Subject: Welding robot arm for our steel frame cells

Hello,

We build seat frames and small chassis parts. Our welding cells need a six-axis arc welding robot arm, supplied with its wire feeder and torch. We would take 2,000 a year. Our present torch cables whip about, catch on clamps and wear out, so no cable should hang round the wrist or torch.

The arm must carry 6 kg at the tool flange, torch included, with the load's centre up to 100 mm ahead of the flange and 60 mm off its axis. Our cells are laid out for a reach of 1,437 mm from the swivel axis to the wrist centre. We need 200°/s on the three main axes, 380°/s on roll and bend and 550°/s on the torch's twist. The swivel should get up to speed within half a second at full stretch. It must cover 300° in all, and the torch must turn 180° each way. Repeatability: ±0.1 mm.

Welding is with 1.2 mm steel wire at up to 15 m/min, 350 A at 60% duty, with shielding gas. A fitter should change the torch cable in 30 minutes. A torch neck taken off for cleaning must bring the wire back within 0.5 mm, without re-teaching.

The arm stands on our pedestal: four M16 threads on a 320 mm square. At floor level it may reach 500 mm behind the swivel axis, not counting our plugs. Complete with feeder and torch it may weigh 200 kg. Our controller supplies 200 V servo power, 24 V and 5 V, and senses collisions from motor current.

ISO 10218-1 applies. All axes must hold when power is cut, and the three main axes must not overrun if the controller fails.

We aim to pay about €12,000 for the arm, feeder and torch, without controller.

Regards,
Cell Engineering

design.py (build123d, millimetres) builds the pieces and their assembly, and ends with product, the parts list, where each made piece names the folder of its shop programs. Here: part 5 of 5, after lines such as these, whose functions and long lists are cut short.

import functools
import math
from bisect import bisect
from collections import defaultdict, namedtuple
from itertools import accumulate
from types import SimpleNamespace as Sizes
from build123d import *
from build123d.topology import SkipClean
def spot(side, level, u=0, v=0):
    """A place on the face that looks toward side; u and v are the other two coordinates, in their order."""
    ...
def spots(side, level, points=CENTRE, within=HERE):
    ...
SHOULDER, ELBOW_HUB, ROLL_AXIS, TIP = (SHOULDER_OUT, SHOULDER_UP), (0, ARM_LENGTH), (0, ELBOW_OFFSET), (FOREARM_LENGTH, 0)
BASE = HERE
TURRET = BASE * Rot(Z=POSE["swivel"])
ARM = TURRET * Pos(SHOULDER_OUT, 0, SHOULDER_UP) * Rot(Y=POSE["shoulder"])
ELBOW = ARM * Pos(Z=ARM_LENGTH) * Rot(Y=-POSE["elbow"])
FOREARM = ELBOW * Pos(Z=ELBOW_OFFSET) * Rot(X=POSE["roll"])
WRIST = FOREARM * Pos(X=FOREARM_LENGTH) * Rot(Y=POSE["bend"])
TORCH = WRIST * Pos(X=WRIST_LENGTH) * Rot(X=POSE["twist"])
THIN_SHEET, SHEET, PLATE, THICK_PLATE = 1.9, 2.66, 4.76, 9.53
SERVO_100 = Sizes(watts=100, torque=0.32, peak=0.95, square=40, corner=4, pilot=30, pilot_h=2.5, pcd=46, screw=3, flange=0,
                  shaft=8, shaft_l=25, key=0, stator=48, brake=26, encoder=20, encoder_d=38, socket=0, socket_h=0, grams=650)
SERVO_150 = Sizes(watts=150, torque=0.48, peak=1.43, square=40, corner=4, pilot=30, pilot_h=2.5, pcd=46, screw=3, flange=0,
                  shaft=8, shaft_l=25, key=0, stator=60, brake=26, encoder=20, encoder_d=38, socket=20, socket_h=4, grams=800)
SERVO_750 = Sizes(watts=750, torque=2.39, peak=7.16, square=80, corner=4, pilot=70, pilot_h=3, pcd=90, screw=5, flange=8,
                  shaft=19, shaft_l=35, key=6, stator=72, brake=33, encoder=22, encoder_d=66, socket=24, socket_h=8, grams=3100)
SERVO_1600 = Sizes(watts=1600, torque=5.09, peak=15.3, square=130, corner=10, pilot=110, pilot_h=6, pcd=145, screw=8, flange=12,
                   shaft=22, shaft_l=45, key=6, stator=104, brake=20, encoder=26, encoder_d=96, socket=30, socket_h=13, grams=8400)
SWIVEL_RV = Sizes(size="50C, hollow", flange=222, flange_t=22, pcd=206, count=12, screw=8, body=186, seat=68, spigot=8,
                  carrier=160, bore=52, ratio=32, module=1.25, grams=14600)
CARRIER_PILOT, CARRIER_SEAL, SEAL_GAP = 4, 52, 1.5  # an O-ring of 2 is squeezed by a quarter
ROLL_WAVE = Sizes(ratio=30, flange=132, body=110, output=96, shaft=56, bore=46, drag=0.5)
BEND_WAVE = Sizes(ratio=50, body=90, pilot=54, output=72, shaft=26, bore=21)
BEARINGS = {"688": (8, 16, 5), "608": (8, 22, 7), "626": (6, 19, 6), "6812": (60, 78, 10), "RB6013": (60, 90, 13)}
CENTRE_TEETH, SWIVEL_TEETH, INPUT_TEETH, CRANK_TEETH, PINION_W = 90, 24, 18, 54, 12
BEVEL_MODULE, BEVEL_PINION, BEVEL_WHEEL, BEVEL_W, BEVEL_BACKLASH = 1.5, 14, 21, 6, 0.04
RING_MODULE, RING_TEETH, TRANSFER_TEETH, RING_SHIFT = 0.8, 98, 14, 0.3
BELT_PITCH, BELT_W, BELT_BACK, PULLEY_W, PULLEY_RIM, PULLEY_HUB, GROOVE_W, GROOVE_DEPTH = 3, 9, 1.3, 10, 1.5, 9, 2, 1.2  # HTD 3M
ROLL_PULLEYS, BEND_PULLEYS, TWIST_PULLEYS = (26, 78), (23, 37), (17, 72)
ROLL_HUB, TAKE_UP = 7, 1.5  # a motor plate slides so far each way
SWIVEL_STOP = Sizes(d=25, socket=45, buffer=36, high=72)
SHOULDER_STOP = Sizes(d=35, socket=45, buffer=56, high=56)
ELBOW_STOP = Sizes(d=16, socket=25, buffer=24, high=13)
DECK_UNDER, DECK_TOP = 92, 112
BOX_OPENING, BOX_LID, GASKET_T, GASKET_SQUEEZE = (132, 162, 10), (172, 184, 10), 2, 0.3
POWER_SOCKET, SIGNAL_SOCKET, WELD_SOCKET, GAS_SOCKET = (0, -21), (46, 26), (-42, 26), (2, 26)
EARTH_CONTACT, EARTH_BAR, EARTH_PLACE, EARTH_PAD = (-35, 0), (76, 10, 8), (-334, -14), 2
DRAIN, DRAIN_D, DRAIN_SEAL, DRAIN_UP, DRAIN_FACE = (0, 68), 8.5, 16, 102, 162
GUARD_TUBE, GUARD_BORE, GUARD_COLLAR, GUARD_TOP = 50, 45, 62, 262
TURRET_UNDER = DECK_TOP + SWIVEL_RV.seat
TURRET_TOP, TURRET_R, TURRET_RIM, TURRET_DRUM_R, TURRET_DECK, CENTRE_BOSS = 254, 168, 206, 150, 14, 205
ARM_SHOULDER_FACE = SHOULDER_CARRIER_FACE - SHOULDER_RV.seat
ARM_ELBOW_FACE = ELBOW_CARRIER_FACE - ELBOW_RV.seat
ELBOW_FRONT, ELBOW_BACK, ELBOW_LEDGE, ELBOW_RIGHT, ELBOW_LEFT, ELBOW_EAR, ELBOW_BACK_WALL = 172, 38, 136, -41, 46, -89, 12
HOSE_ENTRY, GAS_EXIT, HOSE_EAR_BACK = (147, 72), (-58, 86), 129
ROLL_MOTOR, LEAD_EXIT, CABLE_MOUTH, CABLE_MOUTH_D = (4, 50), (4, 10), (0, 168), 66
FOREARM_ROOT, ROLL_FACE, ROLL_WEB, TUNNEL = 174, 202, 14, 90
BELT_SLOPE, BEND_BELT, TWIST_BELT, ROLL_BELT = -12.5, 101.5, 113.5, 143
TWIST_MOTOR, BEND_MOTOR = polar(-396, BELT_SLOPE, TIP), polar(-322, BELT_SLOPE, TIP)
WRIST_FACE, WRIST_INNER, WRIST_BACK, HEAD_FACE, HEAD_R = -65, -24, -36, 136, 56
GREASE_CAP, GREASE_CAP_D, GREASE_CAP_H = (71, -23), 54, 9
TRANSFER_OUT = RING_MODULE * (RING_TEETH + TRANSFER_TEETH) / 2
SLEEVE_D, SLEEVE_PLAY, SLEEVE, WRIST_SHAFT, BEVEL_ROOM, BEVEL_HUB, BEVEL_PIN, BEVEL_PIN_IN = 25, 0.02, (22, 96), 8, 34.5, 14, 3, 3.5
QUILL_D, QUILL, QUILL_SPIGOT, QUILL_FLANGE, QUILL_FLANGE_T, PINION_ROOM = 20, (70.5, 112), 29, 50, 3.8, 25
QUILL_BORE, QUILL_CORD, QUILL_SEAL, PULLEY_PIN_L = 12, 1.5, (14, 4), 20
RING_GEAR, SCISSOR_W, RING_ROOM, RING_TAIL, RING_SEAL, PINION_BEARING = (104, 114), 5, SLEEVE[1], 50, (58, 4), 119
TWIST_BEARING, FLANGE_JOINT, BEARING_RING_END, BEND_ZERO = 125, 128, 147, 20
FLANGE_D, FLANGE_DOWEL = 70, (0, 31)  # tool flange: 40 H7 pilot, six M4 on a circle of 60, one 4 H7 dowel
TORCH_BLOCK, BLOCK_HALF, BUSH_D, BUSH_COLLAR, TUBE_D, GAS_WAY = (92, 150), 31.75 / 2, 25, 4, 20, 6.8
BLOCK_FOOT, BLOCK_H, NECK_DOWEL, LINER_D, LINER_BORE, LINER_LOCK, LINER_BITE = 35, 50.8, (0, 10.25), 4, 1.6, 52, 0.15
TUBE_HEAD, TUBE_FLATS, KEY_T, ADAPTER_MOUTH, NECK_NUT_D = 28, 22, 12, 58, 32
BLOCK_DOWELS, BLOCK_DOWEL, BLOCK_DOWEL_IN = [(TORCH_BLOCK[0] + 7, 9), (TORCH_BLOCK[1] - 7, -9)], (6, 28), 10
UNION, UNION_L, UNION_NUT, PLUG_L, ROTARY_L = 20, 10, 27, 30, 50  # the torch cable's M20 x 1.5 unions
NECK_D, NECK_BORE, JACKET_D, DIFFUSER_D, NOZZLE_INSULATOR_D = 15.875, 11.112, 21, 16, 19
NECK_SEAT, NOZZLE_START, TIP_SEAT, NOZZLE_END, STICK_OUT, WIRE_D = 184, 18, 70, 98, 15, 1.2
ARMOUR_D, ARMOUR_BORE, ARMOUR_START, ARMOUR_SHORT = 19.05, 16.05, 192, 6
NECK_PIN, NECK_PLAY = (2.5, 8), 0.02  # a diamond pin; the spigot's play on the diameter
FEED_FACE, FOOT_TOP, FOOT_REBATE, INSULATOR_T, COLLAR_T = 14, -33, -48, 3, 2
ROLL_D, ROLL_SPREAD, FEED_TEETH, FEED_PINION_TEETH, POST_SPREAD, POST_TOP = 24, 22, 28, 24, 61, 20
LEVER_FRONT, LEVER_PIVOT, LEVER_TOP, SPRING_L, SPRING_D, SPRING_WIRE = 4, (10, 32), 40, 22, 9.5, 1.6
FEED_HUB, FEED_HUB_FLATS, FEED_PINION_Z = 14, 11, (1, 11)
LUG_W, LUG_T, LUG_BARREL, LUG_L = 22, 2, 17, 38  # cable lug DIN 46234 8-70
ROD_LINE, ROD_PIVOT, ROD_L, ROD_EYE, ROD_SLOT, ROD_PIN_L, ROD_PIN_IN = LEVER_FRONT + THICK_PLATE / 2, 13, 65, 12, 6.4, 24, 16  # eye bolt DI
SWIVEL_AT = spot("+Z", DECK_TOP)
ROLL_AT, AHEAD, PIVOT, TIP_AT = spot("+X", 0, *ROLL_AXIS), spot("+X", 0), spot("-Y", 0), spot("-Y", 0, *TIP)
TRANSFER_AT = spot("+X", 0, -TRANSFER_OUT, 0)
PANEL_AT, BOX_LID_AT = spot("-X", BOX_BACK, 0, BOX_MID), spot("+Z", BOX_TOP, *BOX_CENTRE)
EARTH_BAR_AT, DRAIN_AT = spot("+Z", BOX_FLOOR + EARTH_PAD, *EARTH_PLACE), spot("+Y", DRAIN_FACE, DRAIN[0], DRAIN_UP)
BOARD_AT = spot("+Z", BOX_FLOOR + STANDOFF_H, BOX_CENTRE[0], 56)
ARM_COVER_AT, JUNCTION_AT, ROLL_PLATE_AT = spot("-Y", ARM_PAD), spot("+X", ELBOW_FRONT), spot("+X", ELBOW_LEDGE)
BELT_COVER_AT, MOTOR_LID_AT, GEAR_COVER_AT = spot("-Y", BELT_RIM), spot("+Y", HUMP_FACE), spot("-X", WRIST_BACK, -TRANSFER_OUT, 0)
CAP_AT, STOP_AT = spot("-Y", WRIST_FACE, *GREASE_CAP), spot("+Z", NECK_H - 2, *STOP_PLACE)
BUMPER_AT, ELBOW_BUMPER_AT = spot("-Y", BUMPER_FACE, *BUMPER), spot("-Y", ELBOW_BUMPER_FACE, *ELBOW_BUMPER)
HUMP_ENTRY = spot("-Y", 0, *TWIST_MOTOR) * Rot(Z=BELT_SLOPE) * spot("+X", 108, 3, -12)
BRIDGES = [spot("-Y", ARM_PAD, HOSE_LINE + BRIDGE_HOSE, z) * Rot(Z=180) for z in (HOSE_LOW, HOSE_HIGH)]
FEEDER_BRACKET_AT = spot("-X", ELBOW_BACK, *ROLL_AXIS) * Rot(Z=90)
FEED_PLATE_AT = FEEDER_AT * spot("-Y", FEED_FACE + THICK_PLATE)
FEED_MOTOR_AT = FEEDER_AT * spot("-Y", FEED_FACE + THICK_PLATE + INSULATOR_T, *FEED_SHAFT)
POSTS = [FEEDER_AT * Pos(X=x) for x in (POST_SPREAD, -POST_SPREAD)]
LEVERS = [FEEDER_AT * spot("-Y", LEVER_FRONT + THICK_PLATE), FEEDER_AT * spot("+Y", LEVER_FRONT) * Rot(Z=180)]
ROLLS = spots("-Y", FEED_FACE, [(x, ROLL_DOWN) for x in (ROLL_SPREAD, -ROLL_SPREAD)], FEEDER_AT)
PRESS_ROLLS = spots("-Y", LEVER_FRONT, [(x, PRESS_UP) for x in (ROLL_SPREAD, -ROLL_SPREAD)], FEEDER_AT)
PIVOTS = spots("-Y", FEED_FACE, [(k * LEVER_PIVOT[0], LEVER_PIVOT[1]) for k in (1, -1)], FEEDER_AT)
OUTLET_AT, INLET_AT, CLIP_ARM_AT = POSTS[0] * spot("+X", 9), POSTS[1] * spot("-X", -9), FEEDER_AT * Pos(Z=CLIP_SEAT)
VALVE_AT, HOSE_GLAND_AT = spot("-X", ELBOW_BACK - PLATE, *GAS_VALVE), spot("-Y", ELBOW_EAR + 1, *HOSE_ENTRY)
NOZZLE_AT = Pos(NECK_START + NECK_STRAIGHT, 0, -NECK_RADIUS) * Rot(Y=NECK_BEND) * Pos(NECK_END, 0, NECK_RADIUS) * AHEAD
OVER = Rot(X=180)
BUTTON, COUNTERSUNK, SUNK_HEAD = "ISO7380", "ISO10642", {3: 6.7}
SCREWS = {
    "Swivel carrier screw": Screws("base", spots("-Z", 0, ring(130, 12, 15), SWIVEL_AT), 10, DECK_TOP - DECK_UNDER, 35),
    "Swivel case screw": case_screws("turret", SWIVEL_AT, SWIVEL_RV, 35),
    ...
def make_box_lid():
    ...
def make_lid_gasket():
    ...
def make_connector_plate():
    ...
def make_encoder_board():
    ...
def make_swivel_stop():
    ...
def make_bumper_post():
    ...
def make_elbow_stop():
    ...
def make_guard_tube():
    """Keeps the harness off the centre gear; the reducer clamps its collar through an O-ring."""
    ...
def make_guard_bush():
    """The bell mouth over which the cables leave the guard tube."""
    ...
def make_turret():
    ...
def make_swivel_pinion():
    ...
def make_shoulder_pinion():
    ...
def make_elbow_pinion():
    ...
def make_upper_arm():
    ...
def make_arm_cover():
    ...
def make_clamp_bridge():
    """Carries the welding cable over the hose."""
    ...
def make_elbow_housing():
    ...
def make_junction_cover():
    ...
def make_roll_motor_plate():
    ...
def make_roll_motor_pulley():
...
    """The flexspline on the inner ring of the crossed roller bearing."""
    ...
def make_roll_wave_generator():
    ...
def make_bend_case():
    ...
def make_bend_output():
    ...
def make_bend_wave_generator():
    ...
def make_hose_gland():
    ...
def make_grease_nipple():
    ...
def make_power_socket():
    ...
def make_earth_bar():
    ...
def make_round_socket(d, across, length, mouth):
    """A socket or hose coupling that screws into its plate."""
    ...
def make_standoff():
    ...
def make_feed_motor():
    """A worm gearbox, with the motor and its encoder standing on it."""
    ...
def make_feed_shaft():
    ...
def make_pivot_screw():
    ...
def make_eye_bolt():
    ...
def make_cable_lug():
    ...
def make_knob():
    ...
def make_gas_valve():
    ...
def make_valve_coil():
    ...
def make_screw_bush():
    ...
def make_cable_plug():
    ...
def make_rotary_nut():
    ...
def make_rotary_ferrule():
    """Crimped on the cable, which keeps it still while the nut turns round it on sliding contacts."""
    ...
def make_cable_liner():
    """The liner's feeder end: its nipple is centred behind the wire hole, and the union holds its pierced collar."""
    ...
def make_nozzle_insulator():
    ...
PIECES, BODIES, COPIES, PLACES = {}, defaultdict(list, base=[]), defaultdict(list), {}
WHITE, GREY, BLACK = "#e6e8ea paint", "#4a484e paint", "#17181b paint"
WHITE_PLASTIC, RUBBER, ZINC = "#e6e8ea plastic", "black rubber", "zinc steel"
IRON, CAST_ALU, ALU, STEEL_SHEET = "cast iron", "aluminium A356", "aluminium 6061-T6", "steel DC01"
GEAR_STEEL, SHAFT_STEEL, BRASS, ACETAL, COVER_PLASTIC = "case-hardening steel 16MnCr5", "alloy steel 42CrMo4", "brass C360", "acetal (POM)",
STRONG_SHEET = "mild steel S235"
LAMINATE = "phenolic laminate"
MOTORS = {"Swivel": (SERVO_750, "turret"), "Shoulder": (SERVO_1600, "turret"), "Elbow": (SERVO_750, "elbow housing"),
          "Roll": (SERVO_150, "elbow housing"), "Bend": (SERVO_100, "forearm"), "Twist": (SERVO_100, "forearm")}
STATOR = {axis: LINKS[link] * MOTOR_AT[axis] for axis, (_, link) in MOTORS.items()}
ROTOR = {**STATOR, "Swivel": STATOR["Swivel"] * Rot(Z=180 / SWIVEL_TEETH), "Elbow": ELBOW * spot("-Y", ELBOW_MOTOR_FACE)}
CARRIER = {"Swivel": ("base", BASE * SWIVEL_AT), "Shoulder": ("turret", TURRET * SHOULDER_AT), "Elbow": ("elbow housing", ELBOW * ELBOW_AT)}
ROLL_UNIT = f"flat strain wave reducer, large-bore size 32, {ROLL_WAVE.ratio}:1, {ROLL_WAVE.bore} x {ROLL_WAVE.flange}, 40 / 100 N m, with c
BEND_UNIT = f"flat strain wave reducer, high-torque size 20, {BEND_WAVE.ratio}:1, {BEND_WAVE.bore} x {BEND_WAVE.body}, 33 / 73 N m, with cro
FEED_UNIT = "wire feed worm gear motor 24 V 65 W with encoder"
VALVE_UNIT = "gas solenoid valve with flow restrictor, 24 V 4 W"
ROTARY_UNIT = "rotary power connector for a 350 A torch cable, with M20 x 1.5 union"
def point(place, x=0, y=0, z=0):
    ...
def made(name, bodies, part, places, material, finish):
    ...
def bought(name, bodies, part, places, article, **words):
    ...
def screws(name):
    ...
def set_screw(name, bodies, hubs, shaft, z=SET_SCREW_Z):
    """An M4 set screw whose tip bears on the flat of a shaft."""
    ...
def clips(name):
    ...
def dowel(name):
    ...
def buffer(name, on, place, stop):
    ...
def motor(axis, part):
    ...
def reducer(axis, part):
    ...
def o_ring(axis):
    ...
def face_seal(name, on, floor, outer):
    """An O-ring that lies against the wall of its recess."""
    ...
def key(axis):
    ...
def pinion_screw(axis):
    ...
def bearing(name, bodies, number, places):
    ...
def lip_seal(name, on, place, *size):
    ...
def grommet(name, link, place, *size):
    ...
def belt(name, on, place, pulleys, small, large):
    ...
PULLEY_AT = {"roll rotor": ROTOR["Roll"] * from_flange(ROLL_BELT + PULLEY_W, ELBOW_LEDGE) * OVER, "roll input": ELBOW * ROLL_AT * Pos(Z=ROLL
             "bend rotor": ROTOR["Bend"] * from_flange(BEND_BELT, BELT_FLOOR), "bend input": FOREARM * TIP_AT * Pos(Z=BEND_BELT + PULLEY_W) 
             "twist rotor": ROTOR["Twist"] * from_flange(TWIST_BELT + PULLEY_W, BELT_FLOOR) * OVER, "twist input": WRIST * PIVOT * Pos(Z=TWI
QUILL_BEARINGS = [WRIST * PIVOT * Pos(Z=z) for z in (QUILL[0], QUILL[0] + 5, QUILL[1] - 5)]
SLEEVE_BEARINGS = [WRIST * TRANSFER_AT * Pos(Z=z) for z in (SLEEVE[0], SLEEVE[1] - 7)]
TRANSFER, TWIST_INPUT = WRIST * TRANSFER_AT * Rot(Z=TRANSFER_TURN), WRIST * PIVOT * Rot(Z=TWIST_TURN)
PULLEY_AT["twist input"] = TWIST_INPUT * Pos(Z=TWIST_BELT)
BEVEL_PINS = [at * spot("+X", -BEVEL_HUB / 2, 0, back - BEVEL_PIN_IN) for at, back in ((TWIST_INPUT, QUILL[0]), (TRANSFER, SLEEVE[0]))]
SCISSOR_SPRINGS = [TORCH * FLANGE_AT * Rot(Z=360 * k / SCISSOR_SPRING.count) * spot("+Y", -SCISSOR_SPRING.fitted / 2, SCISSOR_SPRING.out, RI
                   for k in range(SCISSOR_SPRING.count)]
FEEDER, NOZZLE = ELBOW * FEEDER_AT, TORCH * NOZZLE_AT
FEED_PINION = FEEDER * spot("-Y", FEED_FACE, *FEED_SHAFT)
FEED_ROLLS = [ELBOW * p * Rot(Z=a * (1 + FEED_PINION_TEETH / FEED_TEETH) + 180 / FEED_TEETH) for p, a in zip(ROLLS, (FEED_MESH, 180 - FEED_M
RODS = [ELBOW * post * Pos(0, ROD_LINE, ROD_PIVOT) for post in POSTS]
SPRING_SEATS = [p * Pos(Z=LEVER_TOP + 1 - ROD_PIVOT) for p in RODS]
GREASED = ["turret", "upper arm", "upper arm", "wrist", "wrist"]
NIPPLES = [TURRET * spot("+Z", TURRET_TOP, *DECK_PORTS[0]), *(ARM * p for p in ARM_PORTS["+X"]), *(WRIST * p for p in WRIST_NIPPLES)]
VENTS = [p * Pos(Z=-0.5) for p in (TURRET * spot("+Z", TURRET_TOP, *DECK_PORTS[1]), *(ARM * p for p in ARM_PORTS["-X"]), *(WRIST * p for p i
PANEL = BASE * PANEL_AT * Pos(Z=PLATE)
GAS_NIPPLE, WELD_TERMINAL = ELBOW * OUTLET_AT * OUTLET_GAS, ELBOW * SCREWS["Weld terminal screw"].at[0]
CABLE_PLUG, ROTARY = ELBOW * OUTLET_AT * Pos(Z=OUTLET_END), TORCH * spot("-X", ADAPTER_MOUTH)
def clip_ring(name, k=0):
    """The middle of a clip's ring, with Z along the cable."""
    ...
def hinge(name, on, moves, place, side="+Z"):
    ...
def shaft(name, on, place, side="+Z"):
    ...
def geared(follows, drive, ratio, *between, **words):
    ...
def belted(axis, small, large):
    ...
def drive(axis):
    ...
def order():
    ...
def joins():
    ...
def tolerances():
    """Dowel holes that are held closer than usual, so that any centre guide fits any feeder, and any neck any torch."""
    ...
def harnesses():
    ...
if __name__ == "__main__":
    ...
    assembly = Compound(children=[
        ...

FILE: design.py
        *made("Box lid", "base", make_box_lid(), BASE * BOX_LID_AT * Pos(Z=GASKET_T - GASKET_SQUEEZE), STEEL_SHEET, GREY),  # Box lid
        *made("Lid gasket", "base", make_lid_gasket(), BASE * BOX_LID_AT, "rubber NBR", RUBBER),  # Lid gasket
        *made("Connector plate", "base", make_connector_plate(), BASE * PANEL_AT, "mild steel S235", GREY),  # Connector plate
        *screws("Box screw"),  # Box screw
        *screws("Box lid screw"),  # Box lid screw
        *screws("Panel screw"),  # Panel screw
        *bought("Earth bar", "base", make_earth_bar(), BASE * EARTH_BAR_AT, "tinned earth bar with 7 spring terminals, 4 mm2", finish="nickel",
                material="brass", grams=45),  # Earth bar
        *bought("Earth washer", "base", make_ring(5.3, 10, 0.6), [BASE * p * Pos(Z=EARTH_BAR[2]) for p in SCREWS["Earth screw"].at],
                "toothed lock washer DIN 6798 A 5.3", material="steel"),  # Earth washer
        *screws("Earth screw"),  # Earth screw
        *bought("Motor socket", "base", make_power_socket(), PANEL * Pos(*POWER_SOCKET),
                "modular heavy-duty panel socket, size 16B, 250 V: 3 x 40 A, 8 x 16 A, 24 x 10 A + PE", finish="grey paint", material="aluminium", grams=260),  # Motor socket
        *screws("Socket screw"),  # Socket screw
        *bought("Encoder socket", "base", make_round_socket(20, 25, 24, 19), PANEL * Pos(*SIGNAL_SOCKET), "M23 panel socket, 19 poles",
                finish="nickel", material="brass", grams=50),  # Encoder socket
        *bought("Weld socket", "base", make_round_socket(20, 30, 30, 13), PANEL * Pos(*WELD_SOCKET),
                "insulated welding current panel socket 70-95, 400 A", finish="black plastic", material="brass", grams=110),  # Weld socket
        *bought("Gas coupling", "base", make_round_socket(10, 14, 22, 4), PANEL * Pos(*GAS_SOCKET), "bulkhead push-in fitting for 6 mm hose",
                finish="brass", material="brass", grams=22),  # Gas coupling
        *made("Encoder board", "base", make_encoder_board(), BASE * BOARD_AT, "FR4", "green plastic"),  # Encoder board
        *bought("Standoff", "base", make_standoff(), [BASE * p for p in SCREWS["Board screw"].at], "hexagon spacer M3 x 6, male and female",
                finish="brass", material="brass", grams=1),  # Standoff
        *screws("Board screw"),  # Board screw
        *bought("Battery", "base", make_ring(0, 26, 50), clip_ring("Battery clip") * Pos(Z=-25),
                "primary lithium cell ER26500 3.6 V 8.5 Ah with fuse, lead and plug", finish="#6a4a9a plastic", grams=55),  # Battery
        *clips("Battery clip"),  # Battery clip
        *screws("Battery clip screw"),  # Battery clip screw
        *clips("Box harness clip"),  # Box harness clip
        *screws("Box harness clip screw"),  # Box harness clip screw
        *clips("Box weld clip"),  # Box weld clip
        *screws("Box weld clip screw"),  # Box weld clip screw
        *made("Swivel stop", "base", make_swivel_stop(), BASE * STOP_AT, "steel C45", "blackened steel"),  # Swivel stop
        *buffer("Swivel buffer", "base", BASE * STOP_AT, SWIVEL_STOP),  # Swivel buffer
        *dowel("Swivel dowel"),  # Swivel dowel
        *face_seal("Drain O-ring", "base", BASE * spot("-Z", DECK_TOP, *DRAIN), DRAIN_SEAL),  # Drain O-ring
        *bought("Drain seal", "base", make_ring(10.2, 16, 1.5), BASE * DRAIN_AT, "copper sealing washer DIN 7603 A 10 x 16", finish="copper",
                material="copper"),  # Drain seal
        *bought("Drain plug", "base", make_screw(BUTTON, 10, 12), BASE * DRAIN_AT * Pos(Z=1.5), "ISO7380 M10x12"),  # Drain plug
        *made("Guard tube", "base", make_guard_tube(), BASE * SWIVEL_AT, "steel C45", "steel"),  # Guard tube
        *made("Guard bush", "base", make_guard_bush(), BASE * Pos(Z=GUARD_TOP), ACETAL, "black plastic"),  # Guard bush
        *reducer("Swivel", "case"),  # Swivel case
        *reducer("Swivel", "main bearing"),  # Swivel main bearing
        *reducer("Swivel", "output seal"),  # Swivel output seal
        *reducer("Swivel", "carrier"),  # Swivel carrier
        *reducer("Swivel", "centre gear"),  # Swivel centre gear
        *o_ring("Swivel"),  # Swivel O-ring
        *screws("Swivel case screw"),  # Swivel case screw
        *screws("Swivel carrier screw"),  # Swivel carrier screw
        *motor("Swivel", "stator"),  # Swivel stator
        *motor("Swivel", "brake"),  # Swivel brake
        *motor("Swivel", "encoder"),  # Swivel encoder
        *motor("Swivel", "rotor"),  # Swivel rotor
        *screws("Swivel motor screw"),  # Swivel motor screw
        *face_seal("Swivel motor O-ring", "turret", STATOR["Swivel"] * Pos(Z=SERVO_750.pilot_h), SERVO_750.pilot),  # Swivel motor O-ring
        *face_seal("Guard tube O-ring", "base", BASE * SWIVEL_AT * Pos(Z=3 - SEAL_GAP), GUARD_COLLAR),  # Guard tube O-ring
        *key("Swivel"),  # Swivel key
        *made("Swivel pinion", "swivel rotor", make_swivel_pinion(), ROTOR["Swivel"], GEAR_STEEL, "steel"),  # Swivel pinion
        *pinion_screw("Swivel"),  # Swivel pinion screw
        *made("Turret", "turret", make_turret(), TURRET, IRON, GREY),  # Turret
        *bearing("Centre bearing inner ring", "centre gear", "6812", TURRET * Pos(Z=CENTRE_BOSS)),  # Centre bearing inner ring
        *bearing("Centre bearing outer ring", "turret", "6812", TURRET * Pos(Z=CENTRE_BOSS)),  # Centre bearing outer ring
        *lip_seal("Tube seal", "turret", TURRET * spot("-Z", CENTRE_BOSS + 19), GUARD_TUBE, 62, 7),  # Tube seal
        *made("Bumper post", "turret", make_bumper_post(), TURRET * BUMPER_AT, "steel C45", "blackened steel"),  # Bumper post
        *buffer("Bumper", "turret", TURRET * BUMPER_AT, SHOULDER_STOP),  # Bumper
        *dowel("Shoulder dowel"),  # Shoulder dowel
        *screws("Turret blanking screw"),  # Turret blanking screw
        *bought("Grease nipple", GREASED, make_grease_nipple(), NIPPLES, "grease nipple DIN 71412 A M6", finish="brass", material="steel", grams=3),  # Grease nipple
        *bought("Vent plug", GREASED, make_screw(BUTTON, 6, 8), [p * Pos(Z=2) for p in VENTS], "ISO7380 M6x8"),  # Vent plug
        *bought("Vent seal", GREASED, make_ring(6, 10, 2), VENTS, "flat sealing ring 6 x 10 x 2", finish=RUBBER, material="rubber NBR"),  # Vent seal
        *clips("Turret hose clip"),  # Turret hose clip
        *screws("Turret hose clip screw"),  # Turret hose clip screw
        *clips("Turret weld clip"),  # Turret weld clip
        *screws("Turret weld clip screw"),  # Turret weld clip screw
        *clips("Turret lead clip"),  # Turret lead clip
        *screws("Turret lead clip screw"),  # Turret lead clip screw
        *reducer("Shoulder", "case"),  # Shoulder case
        *reducer("Shoulder", "main bearing"),  # Shoulder main bearing
        *reducer("Shoulder", "output seal"),  # Shoulder output seal
        *reducer("Shoulder", "carrier"),  # Shoulder carrier
        *reducer("Shoulder", "crankshaft"),  # Shoulder crankshaft
        *o_ring("Shoulder"),  # Shoulder O-ring
        *screws("Shoulder case screw"),  # Shoulder case screw
        *screws("Shoulder carrier screw"),  # Shoulder carrier screw
        *motor("Shoulder", "stator"),  # Shoulder stator
        *motor("Shoulder", "brake"),  # Shoulder brake
        *motor("Shoulder", "encoder"),  # Shoulder encoder
        *motor("Shoulder", "rotor"),  # Shoulder rotor
        *screws("Shoulder motor screw"),  # Shoulder motor screw
        *face_seal("Shoulder motor O-ring", "turret", STATOR["Shoulder"] * Pos(Z=SERVO_1600.pilot_h), SERVO_1600.pilot),  # Shoulder motor O-ring
        *face_seal("Shoulder carrier O-ring", "turret", CARRIER["Shoulder"][1] * OVER, CARRIER_SEAL),  # Shoulder carrier O-ring
        *key("Shoulder"),  # Shoulder key
        *made("Shoulder pinion", "shoulder rotor", make_shoulder_pinion(), ROTOR["Shoulder"], GEAR_STEEL, "steel"),  # Shoulder pinion
        *pinion_screw("Shoulder"),  # Shoulder pinion screw
        *made("Upper arm", "upper arm", make_upper_arm(), ARM, CAST_ALU, WHITE),  # Upper arm
        *made("Arm cover", "upper arm", make_arm_cover(), ARM * ARM_COVER_AT, COVER_PLASTIC, WHITE_PLASTIC),  # Arm cover
        *made("Clamp bridge", "upper arm", make_clamp_bridge(), [ARM * p for p in BRIDGES], STRONG_SHEET, ZINC),  # Clamp bridge
        *screws("Arm cover screw"),  # Arm cover screw
        *screws("Bridge screw"),  # Bridge screw
        *clips("Arm hose clip"),  # Arm hose clip
        *screws("Arm hose clip screw"),  # Arm hose clip screw
        *clips("Arm weld clip"),  # Arm weld clip
        *screws("Arm weld clip screw"),  # Arm weld clip screw
        *bought("Bridge nut", "upper arm", make_nut(), [ARM * p * Pos(Z=-SHEET) * OVER * Rot(Z=30) for p in SCREWS["Arm weld clip screw"].at],
                "ISO4032 M5"),  # Bridge nut
        *reducer("Elbow", "case"),  # Elbow case
        *reducer("Elbow", "main bearing"),  # Elbow main bearing
        *reducer("Elbow", "output seal"),  # Elbow output seal
        *reducer("Elbow", "carrier"),  # Elbow carrier
        *reducer("Elbow", "crankshaft"),  # Elbow crankshaft
        *o_ring("Elbow"),  # Elbow O-ring
        *screws("Elbow case screw"),  # Elbow case screw
        *screws("Elbow carrier screw"),  # Elbow carrier screw
        *motor("Elbow", "stator"),  # Elbow stator
        *motor("Elbow", "brake"),  # Elbow brake
        *motor("Elbow", "encoder"),  # Elbow encoder
        *motor("Elbow", "rotor"),  # Elbow rotor
        *screws("Elbow motor screw"),  # Elbow motor screw
        *face_seal("Elbow motor O-ring", "elbow housing", STATOR["Elbow"] * Pos(Z=SERVO_750.pilot_h), SERVO_750.pilot),  # Elbow motor O-ring
        *face_seal("Elbow carrier O-ring", "elbow housing", CARRIER["Elbow"][1] * OVER, CARRIER_SEAL),  # Elbow carrier O-ring
        *key("Elbow"),  # Elbow key
        *made("Elbow pinion", "elbow rotor", make_elbow_pinion(), ROTOR["Elbow"], GEAR_STEEL, "steel"),  # Elbow pinion
        *pinion_screw("Elbow"),  # Elbow pinion screw
        *made("Elbow housing", "elbow housing", make_elbow_housing(), ELBOW, CAST_ALU, WHITE),  # Elbow housing
        *made("Elbow stop", "elbow housing", make_elbow_stop(), ELBOW * ELBOW_BUMPER_AT, "steel C45", "blackened steel"),  # Elbow stop
        *buffer("Elbow buffer", "elbow housing", ELBOW * ELBOW_BUMPER_AT, ELBOW_STOP),  # Elbow buffer
        *dowel("Elbow dowel"),  # Elbow dowel
        *screws("Elbow blanking screw"),  # Elbow blanking screw
        *made("Junction cover", "elbow housing", make_junction_cover(), ELBOW * JUNCTION_AT, COVER_PLASTIC, WHITE_PLASTIC),  # Junction cover
        *screws("Junction cover screw"),  # Junction cover screw
        *bought("Hose gland", "elbow housing", make_hose_gland(), ELBOW * HOSE_GLAND_AT,
                "45 degree conduit fitting for 34 mm corrugated hose, with M25 adapter", finish="black plastic", material="PA6", grams=14),  # Hose gland
        *grommet("Gas grommet", "elbow housing", spot("+X", HOSE_EAR_BACK, *GAS_EXIT), 8, 14, 9),  # Gas grommet
        *grommet("Lead grommet", "elbow housing", spot("+X", ELBOW_LEDGE, *LEAD_EXIT), 10, 20, SHEET),  # Lead grommet
        *clips("Elbow lead clip"),  # Elbow lead clip
        *screws("Elbow lead clip screw"),  # Elbow lead clip screw
        *motor("Roll", "stator"),  # Roll stator
        *motor("Roll", "brake"),  # Roll brake
        *motor("Roll", "encoder"),  # Roll encoder
        *motor("Roll", "rotor"),  # Roll rotor
        *screws("Roll motor screw"),  # Roll motor screw
        *made("Roll motor plate", "elbow housing", make_roll_motor_plate(), ELBOW * ROLL_PLATE_AT, STEEL_SHEET, ZINC),  # Roll motor plate
        *screws("Roll plate screw"),  # Roll plate screw
        *made("Roll motor pulley", "roll rotor", make_roll_motor_pulley(), PULLEY_AT["roll rotor"], ALU, "aluminium"),  # Roll motor pulley
        *made("Roll pulley", "roll input", make_roll_pulley(), PULLEY_AT["roll input"], ALU, "aluminium"),  # Roll pulley
        *set_screw("Roll motor set screw", "roll rotor", [PULLEY_AT["roll rotor"]], SERVO_150.shaft, -ROLL_HUB / 2),  # Roll motor set screw
        *set_screw("Roll set screw", "roll input", [PULLEY_AT["roll input"]], ROLL_WAVE.shaft, -ROLL_HUB / 2),  # Roll set screw
        *belt("Roll belt", "elbow housing", ELBOW * spot("+X", ROLL_BELT), ROLL_PULLEYS, ROLL_MOTOR, ROLL_AXIS),  # Roll belt

        *bought("Roll circular spline", "elbow housing", make_roll_case(), ELBOW * ROLL_AT, ROLL_UNIT, material="steel", grams=1300),  # Roll circular spline
        *bought("Roll flexspline", "forearm", make_roll_output(), FOREARM * AHEAD, ROLL_UNIT, material="steel", grams=1150),  # Roll flexspline
        *bought("Roll wave generator", "roll input", make_roll_wave_generator(), ELBOW * ROLL_AT, ROLL_UNIT, material="steel",
                grams=450),  # Roll wave generator
        *screws("Roll case screw"),  # Roll case screw
        *screws("Roll output screw"),  # Roll output screw
        *made("Guide tube", "forearm", make_guide_tube(), FOREARM * AHEAD, ACETAL, "white plastic"),  # Guide tube
        *made("Forearm", "forearm", make_forearm(), FOREARM, CAST_ALU, WHITE),  # Forearm
        *made("Belt cover", "forearm", make_belt_cover(), FOREARM * BELT_COVER_AT, COVER_PLASTIC, WHITE_PLASTIC),  # Belt cover
        *made("Motor lid", "forearm", make_motor_lid(), FOREARM * MOTOR_LID_AT, COVER_PLASTIC, WHITE_PLASTIC),  # Motor lid
        *screws("Belt cover screw"),  # Belt cover screw
        *screws("Motor lid screw"),  # Motor lid screw
        *dowel("Roll dowel"),  # Roll dowel
        *grommet("Hump grommet", "forearm", HUMP_ENTRY, 8, 20, 9),  # Hump grommet
        *clips("Forearm lead clip"),  # Forearm lead clip
        *screws("Forearm lead clip screw"),  # Forearm lead clip screw
        *motor("Bend", "stator"),  # Bend stator
        *motor("Bend", "brake"),  # Bend brake
        *motor("Bend", "encoder"),  # Bend encoder
        *motor("Bend", "rotor"),  # Bend rotor
        *screws("Bend motor screw"),  # Bend motor screw
        *motor("Twist", "stator"),  # Twist stator
        *motor("Twist", "brake"),  # Twist brake
        *motor("Twist", "encoder"),  # Twist encoder
        *motor("Twist", "rotor"),  # Twist rotor
        *screws("Twist motor screw"),  # Twist motor screw
        *made("Motor plate", "forearm", make_motor_plate(), [STATOR["Bend"], STATOR["Twist"]], STEEL_SHEET, ZINC),  # Motor plate
        *screws("Motor plate screw"),  # Motor plate screw
        *made("Bend motor pulley", "bend rotor", make_bend_motor_pulley(), PULLEY_AT["bend rotor"], ALU, "aluminium"),  # Bend motor pulley
        *made("Twist motor pulley", "twist rotor", make_twist_motor_pulley(), PULLEY_AT["twist rotor"], ALU, "aluminium"),  # Twist motor pulley
        *set_screw("Wrist motor set screw", ["bend rotor", "twist rotor"], [PULLEY_AT["bend rotor"], PULLEY_AT["twist rotor"]],
                SERVO_100.shaft),  # Wrist motor set screw
        *made("Bend pulley", "bend input", make_bend_pulley(), PULLEY_AT["bend input"], ALU, "aluminium"),  # Bend pulley
        *set_screw("Bend set screw", "bend input", [PULLEY_AT["bend input"]], BEND_WAVE.shaft),  # Bend set screw
        *made("Twist pulley", "twist input", make_twist_pulley(), PULLEY_AT["twist input"], ALU, "aluminium"),  # Twist pulley
        *bought("Pulley pin", "twist input", make_ring(1.4, BEVEL_PIN, PULLEY_PIN_L), PULLEY_AT["twist input"] * spot("+X", -PULLEY_PIN_L / 2, 0, PULLEY_W / 2),
                f"coiled spring pin ISO 8750 {BEVEL_PIN}x{PULLEY_PIN_L}", material="steel", grams=0.9),  # Pulley pin
        *belt("Bend belt", "forearm", FOREARM * spot("-Y", -BEND_BELT), BEND_PULLEYS, BEND_MOTOR, TIP),  # Bend belt
        *belt("Twist belt", "forearm", FOREARM * spot("-Y", -TWIST_BELT), TWIST_PULLEYS, TWIST_MOTOR, TIP),  # Twist belt
        *bought("Bend circular spline", "forearm", make_bend_case(), FOREARM * TIP_AT, BEND_UNIT, finish=WHITE, material="steel",
                grams=340),  # Bend circular spline
        *bought("Bend flexspline", "wrist", make_bend_output(), WRIST * PIVOT, BEND_UNIT, material="steel", grams=240),  # Bend flexspline
        *bought("Bend wave generator", "bend input", make_bend_wave_generator(), FOREARM * TIP_AT, BEND_UNIT, material="steel",
                grams=100),  # Bend wave generator
        *screws("Bend case screw"),  # Bend case screw
        *screws("Bend output screw"),  # Bend output screw
        *dowel("Bend dowel"),  # Bend dowel
        *made("Wrist body", "wrist", make_wrist_body(), WRIST, CAST_ALU, WHITE),  # Wrist body
        *made("Wrist cap", "wrist", make_wrist_cap(), WRIST * CAP_AT, ALU, WHITE),  # Wrist cap
        *made("Gear cover", "wrist", make_gear_cover(), WRIST * GEAR_COVER_AT, STEEL_SHEET, ZINC),  # Gear cover
        *screws("Cap screw"),  # Cap screw
        *screws("Gear cover screw"),  # Gear cover screw
        *screws("Wrist blanking screw"),  # Wrist blanking screw
        *made("Quill", "wrist", make_quill(), WRIST * PIVOT, SHAFT_STEEL, "steel"),  # Quill
        *screws("Quill screw"),  # Quill screw
        *bought("Quill O-ring", "wrist", make_o_ring(QUILL_SPIGOT + 1, QUILL_CORD), WRIST * spot("+Y", WRIST_FACE + QUILL_CORD / 2 - 0.2),
                f"ORING {QUILL_SPIGOT + 1}x{QUILL_CORD}"),  # Quill O-ring
        *lip_seal("Quill seal", "wrist", QUILL_BEARINGS[2] * Pos(Z=-1) * OVER, WRIST_SHAFT, *QUILL_SEAL),  # Quill seal
        *made("Twist shaft", "twist input", make_twist_shaft(), TWIST_INPUT, SHAFT_STEEL, "steel"),  # Twist shaft
        *made("Bevel pinion", "twist input", make_bevel_pinion(), TWIST_INPUT * Pos(Z=TRANSFER_OUT), "sintered steel", "steel"),  # Bevel pinion
        *bearing("Quill bearing inner ring", "twist input", "688", QUILL_BEARINGS),  # Quill bearing inner ring
        *bearing("Quill bearing outer ring", "wrist", "688", QUILL_BEARINGS),  # Quill bearing outer ring
        *made("Transfer sleeve", "wrist", make_transfer_sleeve(), WRIST * TRANSFER_AT, SHAFT_STEEL, "steel"),  # Transfer sleeve
        *made("Transfer shaft", "transfer shaft", make_transfer_shaft(), TRANSFER, SHAFT_STEEL, "steel"),  # Transfer shaft
        *made("Bevel wheel", "transfer shaft", make_bevel_wheel(), TRANSFER, "sintered steel", "steel"),  # Bevel wheel
        *bearing("Transfer bearing inner ring", "transfer shaft", "608", SLEEVE_BEARINGS),  # Transfer bearing inner ring
        *bearing("Transfer bearing outer ring", "wrist", "608", SLEEVE_BEARINGS),  # Transfer bearing outer ring
        *bearing("Pinion bearing inner ring", "transfer shaft", "688", WRIST * TRANSFER_AT * Pos(Z=PINION_BEARING)),  # Pinion bearing inner ring
        *bearing("Pinion bearing outer ring", "wrist", "688", WRIST * TRANSFER_AT * Pos(Z=PINION_BEARING)),  # Pinion bearing outer ring
        *bought("Bevel pin", ["twist input", "transfer shaft"], make_ring(1.4, BEVEL_PIN, BEVEL_HUB), BEVEL_PINS,
                f"coiled spring pin ISO 8750 {BEVEL_PIN}x{BEVEL_HUB}", material="steel", grams=0.6),  # Bevel pin
        *bought("Sleeve set screw", "wrist", make_screw("ISO4026", 5, 6),
                WRIST * spot("-Y", -TRANSFER_OUT - (SLEEVE_D - SLEEVE_PLAY) / 2 - 6, GREASE_CAP[0], 0), "ISO4026 M5x6"),  # Sleeve set screw
        *made("Ring gear", "torch", make_ring_gear(), TORCH * FLANGE_AT, SHAFT_STEEL, "steel"),  # Ring gear
        *made("Scissor gear", "torch", make_scissor_gear(), TORCH * FLANGE_AT, SHAFT_STEEL, "steel"),  # Scissor gear
        *made("Scissor spring", "torch", make_scissor_spring(), SCISSOR_SPRINGS, "spring steel", "steel"),  # Scissor spring
        *bought("Scissor circlip", "torch", make_circlip(RING_TAIL - 3, 2), TORCH * FLANGE_AT * Pos(Z=RING_GEAR[0] - SCISSOR_W - 2.1),
                f"circlip DIN 471 {RING_TAIL}x2", material="spring steel", grams=10, flexible=True),  # Scissor circlip
        *made("Tool flange", "torch", make_tool_flange(), TORCH * FLANGE_AT, SHAFT_STEEL, "blackened steel"),  # Tool flange
        *screws("Ring gear screw"),  # Ring gear screw
        *bearing("Twist bearing inner ring", "torch", "RB6013", WRIST * spot("+X", TWIST_BEARING)),  # Twist bearing inner ring
        *bearing("Twist bearing outer ring", "wrist", "RB6013", WRIST * spot("+X", TWIST_BEARING)),  # Twist bearing outer ring
        *made("Bearing ring", "wrist", make_bearing_ring(), WRIST * AHEAD, ALU, WHITE),  # Bearing ring
        *made("Head gasket", "wrist", make_head_gasket(), WRIST * spot("+X", HEAD_FACE), "rubber NBR", RUBBER),  # Head gasket
        *screws("Bearing ring screw"),  # Bearing ring screw
        *lip_seal("Flange seal", "wrist", WRIST * spot("-X", BEARING_RING_END), FLANGE_D, 82, 7),  # Flange seal
        *lip_seal("Ring gear seal", "wrist", WRIST * spot("+X", RING_ROOM - RING_SEAL[1]), RING_TAIL, *RING_SEAL),  # Ring gear seal
        *bought("Flange dowel", "torch", make_ring(0, 4, 12), TORCH * spot("+X", -6, *FLANGE_DOWEL), "ISO2338 4x12"),  # Flange dowel
        *made("Torch mount", "torch", make_torch_mount(), TORCH * AHEAD, ALU, BLACK),  # Torch mount
        *made("Torch bracket", "torch", make_torch_bracket(), TORCH, ALU, "aluminium"),  # Torch bracket
        *made("Torch block", "torch", make_torch_block(), TORCH, ALU, "aluminium"),  # Torch block
        *screws("Mount screw"),  # Mount screw
        *screws("Torch bracket screw"),  # Torch bracket screw
        *screws("Torch block screw"),  # Torch block screw
        *dowel("Bracket dowel"),  # Bracket dowel
        *bought("Block dowel", "torch", make_ring(0, *BLOCK_DOWEL), spots("-Z", BLOCK_DOWEL_IN - BLOCK_FOOT, BLOCK_DOWELS, TORCH),
                "dowel pin with draw thread ISO 8735 {}x{}".format(*BLOCK_DOWEL), material="steel", grams=5),  # Block dowel
        *made("Insulating bush", "torch", make_insulating_bush(), [TORCH * spot("+X", TORCH_BLOCK[0]), TORCH * spot("-X", TORCH_BLOCK[1])],
                LAMINATE, "brown plastic"),  # Insulating bush
        *made("Inner tube", "torch", make_inner_tube(), TORCH * AHEAD, BRASS, "brass"),  # Inner tube
        *made("Key plate", "torch", make_key_plate(), TORCH, LAMINATE, "brown plastic"),  # Key plate
        *dowel("Key dowel"),  # Key dowel
        *made("Power adapter", "torch", make_power_adapter(), TORCH * AHEAD, BRASS, "brass"),  # Power adapter
        *bought("Rotary nut", "torch", make_rotary_nut(), ROTARY, ROTARY_UNIT, finish="black plastic", material="brass", grams=80),  # Rotary nut
        *bought("Rotary ferrule", "wrist", make_rotary_ferrule(), ROTARY, ROTARY_UNIT, finish="black plastic", material="brass", grams=100),  # Rotary ferrule
        *made("Neck spigot", "torch", make_neck_spigot(), TORCH * AHEAD, BRASS, "brass"),  # Neck spigot
        *bought("Neck O-ring", "torch", make_o_ring(SPIGOT_SEAL.root, SPIGOT_SEAL.cord), TORCH * spot("+X", SPIGOT_SEAL.start + SPIGOT_SEAL.width / 2),
                f"ORING {SPIGOT_SEAL.root}x{SPIGOT_SEAL.cord}", material="rubber FKM"),  # Neck O-ring
        *bought("Neck dowel", "torch", make_diamond_pin(*NECK_PIN), TORCH * spot("+X", NECK_SEAT - NECK_PIN[1] / 2, *NECK_DOWEL) * Rot(Z=90),
                "diamond dowel pin {} p6 x {}, hardened, ground".format(*NECK_PIN), material="steel"),  # Neck dowel
        *made("Neck nut", "torch", make_neck_nut(), TORCH * AHEAD, BRASS, "brass"),  # Neck nut
        *made("Nut cap", "torch", make_nut_cap(), TORCH * AHEAD, LAMINATE, "black plastic"),  # Nut cap
        *made("Neck", "torch", make_neck(), TORCH, "copper", "copper"),  # Neck
        *made("Neck armour", "torch", make_neck_armour(), TORCH, SHAFT_STEEL, "steel"),  # Neck armour
        *bought("Neck jacket", "torch", along_neck(JACKET_D, ARMOUR_D, NECK_NUT[1], 0), TORCH, "glass-braid silicone sleeve 19 x 21, 260 C",
                finish=RUBBER, material="silicone", grams=13),  # Neck jacket
        *made("Diffuser", "torch", make_diffuser(), NOZZLE, BRASS, "brass"),  # Diffuser
        *made("Contact tip", "torch", make_contact_tip(), NOZZLE, "copper", "copper"),  # Contact tip
        *bought("Nozzle insulator", "torch", make_nozzle_insulator(), NOZZLE, "nozzle insulator for a 350 A torch, glass-silicone laminate, 350 C",
                finish="black plastic", material="glass-silicone laminate", grams=8),  # Nozzle insulator
        *made("Neck collar", "torch", make_neck_collar(), NOZZLE * Rot(Z=45), BRASS, "brass"),  # Neck collar
        *made("Nozzle", "torch", make_nozzle(), NOZZLE, "copper", "nickel"),  # Nozzle
        *bought("Neck liner", "torch", along_neck(LINER_D, LINER_BORE, ADAPTER_MOUTH - ROTARY_L, TIP_SEAT - 8), TORCH, "steel coil wire liner 4 x 1.6",
                material="steel", grams=25, flexible=True),  # Neck liner
        *bought("Liner set screw", "torch", make_screw("ISO4026", 3, 4), NOZZLE * spot("+X", LINER_D / 2 - LINER_BITE + 4, 0, LINER_LOCK),
                "ISO4026 M3x4"),  # Liner set screw
        *bought("Welding wire", "torch", make_ring(0, WIRE_D, 36 + STICK_OUT), NOZZLE * Pos(Z=NOZZLE_END - 36), "welding wire ER70S-6, 1.2",
                finish="copper", material="steel", prop=True),  # Welding wire
        *made("Right torch shell", "torch", make_right_torch_shell(), TORCH * PIVOT, "PA6-GF30", "#363a44 plastic"),  # Right torch shell
        *made("Left torch shell", "torch", make_left_torch_shell(), TORCH * spot("+Y", 0), "PA6-GF30", "#363a44 plastic"),  # Left torch shell
        *screws("Right shell screw"),  # Right shell screw
        *screws("Left shell screw"),  # Left shell screw
        *made("Feeder bracket", "elbow housing", make_feeder_bracket(), ELBOW * FEEDER_BRACKET_AT, "mild steel S235", WHITE),  # Feeder bracket
        *made("Feeder foot", "elbow housing", make_feeder_foot(), FEEDER, LAMINATE, "#1c2440 plastic"),  # Feeder foot
        *made("Feed plate", "elbow housing", make_feed_plate(), ELBOW * FEED_PLATE_AT, ALU, "aluminium"),  # Feed plate
        *made("Guide post", "elbow housing", make_guide_post(), [ELBOW * p for p in POSTS], ALU, "aluminium"),  # Guide post
        *made("Pressure lever", "elbow housing", make_pressure_lever(), [ELBOW * p for p in LEVERS], ALU, "aluminium"),  # Pressure lever
        *screws("Feeder bracket screw"),  # Feeder bracket screw
        *screws("Feeder foot screw"),  # Feeder foot screw
        *screws("Feed plate screw"),  # Feed plate screw
        *screws("Post screw"),  # Post screw
        *bought("Feed motor", "elbow housing", make_feed_motor(), ELBOW * FEED_MOTOR_AT, FEED_UNIT, finish=BLACK, material="steel", grams=1400),  # Feed motor
        *bought("Feed motor shaft", "feed shaft", make_feed_shaft(), ELBOW * FEED_MOTOR_AT, FEED_UNIT, material="steel", grams=120),  # Feed motor shaft
        *screws("Feed motor screw"),  # Feed motor screw
        *made("Motor insulator", "elbow housing", make_motor_insulator(), ELBOW * FEED_MOTOR_AT, LAMINATE, "brown plastic"),  # Motor insulator
        *bought("Screw bush", "elbow housing", make_screw_bush(), [ELBOW * p * Pos(Z=INSULATOR_T + THICK_PLATE) for p in SCREWS["Feed motor screw"].at],
                "insulating shoulder bush M4 x 9", finish="black plastic", material="PPS-GF40", grams=1),  # Screw bush
        *made("Pinion hub", "feed shaft", make_pinion_hub(), FEED_PINION, "steel C45", "blackened steel"),  # Pinion hub
        *made("Feed pinion", "feed shaft", make_feed_pinion(), FEED_PINION, LAMINATE, "brown plastic"),  # Feed pinion
        *set_screw("Feed set screw", "feed shaft", [FEED_PINION], 8, FEED_PINION_Z[1] + 4),  # Feed set screw
        *made("Feed roll", ["feed roll 1", "feed roll 2"], make_feed_roll(), FEED_ROLLS, SHAFT_STEEL, "steel"),  # Feed roll
        *made("Roll spacer", "elbow housing", make_roll_spacer(), [ELBOW * p for p in ROLLS], BRASS, "brass"),  # Roll spacer
        *bearing("Feed bearing inner ring", "elbow housing", "626", [p * Pos(Z=11) for p in FEED_ROLLS]),  # Feed bearing inner ring
        *bearing("Feed bearing outer ring", ["feed roll 1", "feed roll 2"], "626", [p * Pos(Z=11) for p in FEED_ROLLS]),  # Feed bearing outer ring
        *screws("Feed roll screw"),  # Feed roll screw
        *bought("Pressure roll", "elbow housing", make_ring(*BEARINGS["626"]), [ELBOW * p * Pos(Z=1) for p in PRESS_ROLLS], "BEARING 626"),  # Pressure roll
        *bought("Shim", "elbow housing", make_ring(6.1, 10, 1), [ELBOW * p for p in PRESS_ROLLS], "shim ring 6 x 10 x 1", material="steel"),  # Shim
        *screws("Pressure roll screw"),  # Pressure roll screw
        *bought("Lever pivot", "elbow housing", make_pivot_screw(), [ELBOW * p for p in PIVOTS], "shoulder screw ISO 7379 6x10 M5",
                finish="blackened steel", material="steel", grams=6),  # Lever pivot
        *bought("Tension rod", "elbow housing", make_eye_bolt(), RODS, f"eye bolt DIN 444 M5x{ROD_L}, long thread", finish=ZINC, material="steel",
                grams=13),  # Tension rod
        *bought("Rod pin", "elbow housing", make_ring(0, 5, ROD_PIN_L), [ELBOW * p * spot("+Y", FEED_FACE - ROD_PIN_IN, 0, ROD_PIVOT) for p in POSTS],
                f"ISO2338 5x{ROD_PIN_L}"),  # Rod pin
        *bought("Rod spacer", "elbow housing", make_ring(5.1, 6, 20), [p * Pos(Z=ROD_EYE / 2) for p in RODS], "spacer sleeve 5.1 x 6 x 20", finish="brass",
                material="brass", grams=1),  # Rod spacer
        *bought("Rod washer", "elbow housing", make_ring(5.3, 10, 1), [p * Pos(Z=-1) for p in SPRING_SEATS], "ISO7089 M5"),  # Rod washer
        *made("Tension spring", "elbow housing", make_tension_spring(), SPRING_SEATS, "spring steel", "steel"),  # Tension spring
        *bought("Tension knob", "elbow housing", make_knob(), [p * Pos(Z=SPRING_L) for p in SPRING_SEATS], "fluted knob 26, M5", finish="black plastic",
                material="bakelite", grams=16),  # Tension knob
        *made("Wire inlet", "elbow housing", make_wire_inlet(), ELBOW * INLET_AT, BRASS, "nickel"),  # Wire inlet
        *made("Inlet tip", "elbow housing", make_inlet_tip(), ELBOW * INLET_AT, BRASS, "brass"),  # Inlet tip
        *made("Centre guide", "elbow housing", make_centre_guide(), FEEDER, BRASS, "brass"),  # Centre guide
        *screws("Centre guide screw"),  # Centre guide screw
        *dowel("Guide dowel"),  # Guide dowel
        *dowel("Post dowel"),  # Post dowel
        *made("Wire outlet", "elbow housing", make_wire_outlet(), ELBOW * OUTLET_AT, BRASS, "brass"),  # Wire outlet
        *bought("Guide set screw", "elbow housing", make_screw("ISO4026", 4, 6), ELBOW * POSTS[1] * spot("-Y", -10.95),
                "ISO4026 M4x6"),  # Guide set screw
        *screws("Outlet screw"),  # Outlet screw
        *bought("Cable liner", "elbow housing", make_cable_liner(), ELBOW * OUTLET_AT, "steel coil wire liner 4 x 1.6, end with nipple and collar",
                material="steel", grams=10),  # Cable liner
        *bought("Cable plug", "elbow housing", make_cable_plug(), CABLE_PLUG, "insulated crimp end for a 350 A torch cable, with M20 x 1.5 union",
                finish="black plastic", material="brass", grams=90),  # Cable plug
        *bought("Weld lug", "elbow housing", make_cable_lug(), WELD_TERMINAL, "cable lug DIN 46234 8-70, for 70 mm2 and M8", finish="nickel",
                material="copper", grams=25),  # Weld lug
        *bought("Terminal washer", "elbow housing", make_ring(8.4, 18, 2), WELD_TERMINAL * Pos(Z=LUG_T), "conical spring washer DIN 6796 8",
                material="steel"),  # Terminal washer
        *screws("Weld terminal screw"),  # Weld terminal screw
        *made("Clip arm", "elbow housing", make_clip_arm(), ELBOW * CLIP_ARM_AT, "mild steel S235", BLACK),  # Clip arm
        *screws("Clip arm screw"),  # Clip arm screw
        *clips("Feeder weld clip"),  # Feeder weld clip
        *screws("Feeder weld clip screw"),  # Feeder weld clip screw
        *bought("Fed wire", "elbow housing", make_ring(0, WIRE_D, 230), FEEDER * spot("+X", -126), "welding wire ER70S-6, 1.2, from the drum",
                finish="copper", material="steel", grams=2, prop=True),  # Fed wire
        *bought("Gas nipple", "elbow housing", make_round_socket(5, 10, 16, 2.5), GAS_NIPPLE, "push-in fitting M5 for 6 mm hose", finish="brass",
                material="brass", grams=6),  # Gas nipple
        *bought("Gas valve", "elbow housing", make_gas_valve(), ELBOW * VALVE_AT, VALVE_UNIT, finish="brass", material="brass", grams=70),  # Gas valve
        *bought("Valve coil", "elbow housing", make_valve_coil(), ELBOW * VALVE_AT, VALVE_UNIT, finish="#26408b paint", material="steel",
                grams=230),  # Valve coil
    ])

    product = {
        "name": "Six-axis arc welding robot, 6 kg, 1437 mm",
        "yearly": 2000,
        "pieces": PIECES,
        "bodies": BODIES,
        "joins": joins(),
        "tolerances": tolerances(),
        "joints": [
            hinge("swivel", "base", "turret", TURRET * Pos(Z=TURRET_UNDER)),
            hinge("shoulder", "turret", "upper arm", ARM * Pos(Y=ARM_SHOULDER_FACE), "+Y"),
            hinge("elbow", "upper arm", "elbow housing", ELBOW * Pos(Y=ARM_ELBOW_FACE), "-Y"),
            hinge("roll", "elbow housing", "forearm", FOREARM * Pos(X=ROLL_FACE), "+X"),
            hinge("bend", "forearm", "wrist", WRIST, "+Y"),
            hinge("twist", "wrist", "torch", TORCH, "+X"),
            shaft("centre gear", "turret", TURRET * Pos(Z=CENTRE_BOSS), "-Z"),
            *(shaft(f"{axis.lower()} rotor", link, ROTOR[axis]) for axis, (_, link) in MOTORS.items()),
            *(shaft(f"{axis.lower()} crank {k}", CARRIER[axis][0], PLACES[f"{axis} crankshaft-{k}"]) for axis in ("Shoulder", "Elbow") for k in (1, 2)),
            shaft("roll input", "elbow housing", PULLEY_AT["roll input"]),
            shaft("bend input", "forearm", PULLEY_AT["bend input"], "-Z"),
            shaft("twist input", "wrist", PULLEY_AT["twist input"]),
            shaft("transfer shaft", "wrist", TRANSFER),
            hinge("feed", "elbow housing", "feed shaft", FEED_PINION),
            *(shaft(f"feed roll {k}", "elbow housing", FEED_ROLLS[k - 1]) for k in (1, 2)),
        ],
        "couples": [
            geared("centre gear", "swivel", SWIVEL_RV.ratio, "Swivel centre gear-1", "Swivel carrier-1", unit=True),
            geared("swivel rotor", "centre gear", -CENTRE_TEETH / SWIVEL_TEETH, "Swivel pinion-1", "Swivel centre gear-1"),
            *(geared(f"{axis.lower()} crank {k}", axis.lower(), -REDUCERS[axis][0].ratio, f"{axis} crankshaft-{k}", output, unit=True)
              for axis, output in (("Shoulder", "Shoulder case-1"), ("Elbow", "Elbow carrier-1")) for k in (1, 2)),
            *(geared(f"{axis.lower()} rotor", f"{axis.lower()} crank 1", -CRANK_TEETH / INPUT_TEETH, f"{axis} pinion-1", f"{axis} crankshaft-1")
              for axis in ("Shoulder", "Elbow")),
            geared("roll input", "roll", -ROLL_WAVE.ratio, "Roll wave generator-1", "Roll flexspline-1", unit=True),
            belted("roll", "Roll motor pulley-1", "Roll pulley-1"),
            geared("bend input", "bend", BEND_WAVE.ratio, "Bend wave generator-1", "Bend flexspline-1", unit=True),
            belted("bend", "Bend motor pulley-1", "Bend pulley-1"),
            geared("transfer shaft", "twist", -RING_TEETH / TRANSFER_TEETH, "Transfer shaft-1", "Ring gear-1"),
            geared("twist input", "transfer shaft", -BEVEL_WHEEL / BEVEL_PINION, "Bevel pinion-1", "Bevel wheel-1"),
            belted("twist", "Twist motor pulley-1", "Twist pulley-1"),  # this motor also turns with the bend, to keep the torch still
            *(geared(f"feed roll {k}", "feed", -FEED_PINION_TEETH / FEED_TEETH, f"Feed roll-{k}", "Feed pinion-1") for k in (1, 2)),
        ],
        "drives": [*(drive(axis) for axis in MOTORS), {"joint": "feed", "by": ["Feed motor-1", "Feed motor shaft-1"], "rated": 1.5, "peak": 4, "speed": 1700}],
        "tools": [{"on": "Tool flange-1", "at": point(TORCH), "payload_kg": 6}],
        "order": order(),
        "harnesses": harnesses(),
        "show": [
            {"move": {"swivel": 14, "shoulder": 4, "elbow": 7, "roll": 12, "bend": 4, "twist": -25, "feed": 1440}, "seconds": 2, "steady": True},
            {"move": {"swivel": -10, "shoulder": -45, "elbow": -25, "roll": 32, "bend": -25, "twist": -117}, "seconds": 1.2},
            {"move": {"swivel": -45, "shoulder": -4, "elbow": -8, "roll": 68, "bend": 2, "twist": -235}, "seconds": 1.2},
            {"move": {"swivel": -28, "shoulder": -12, "elbow": -20, "roll": 56, "bend": -4, "twist": -205, "feed": 2880}, "seconds": 1.6, "steady": True},
            {"move": {"swivel": 0, "shoulder": 0, "elbow": 0, "roll": 0, "bend": 0, "twist": 0}, "seconds": 1.2},
        ],
        "stands": False,
        "mounted": ["Base-1"],
        "spec": {"grams": 177000,
                 "flows": [{"of": "shielding gas", "bar": 0.5, "in": point(TORCH * Pos(ADAPTER_MOUTH + 3, 0, GAS_WAY / 2 - 0.7)),
                            "out": point(TORCH * NOZZLE_AT * Pos(6, 0, NOZZLE_END - 3))}]},
    }
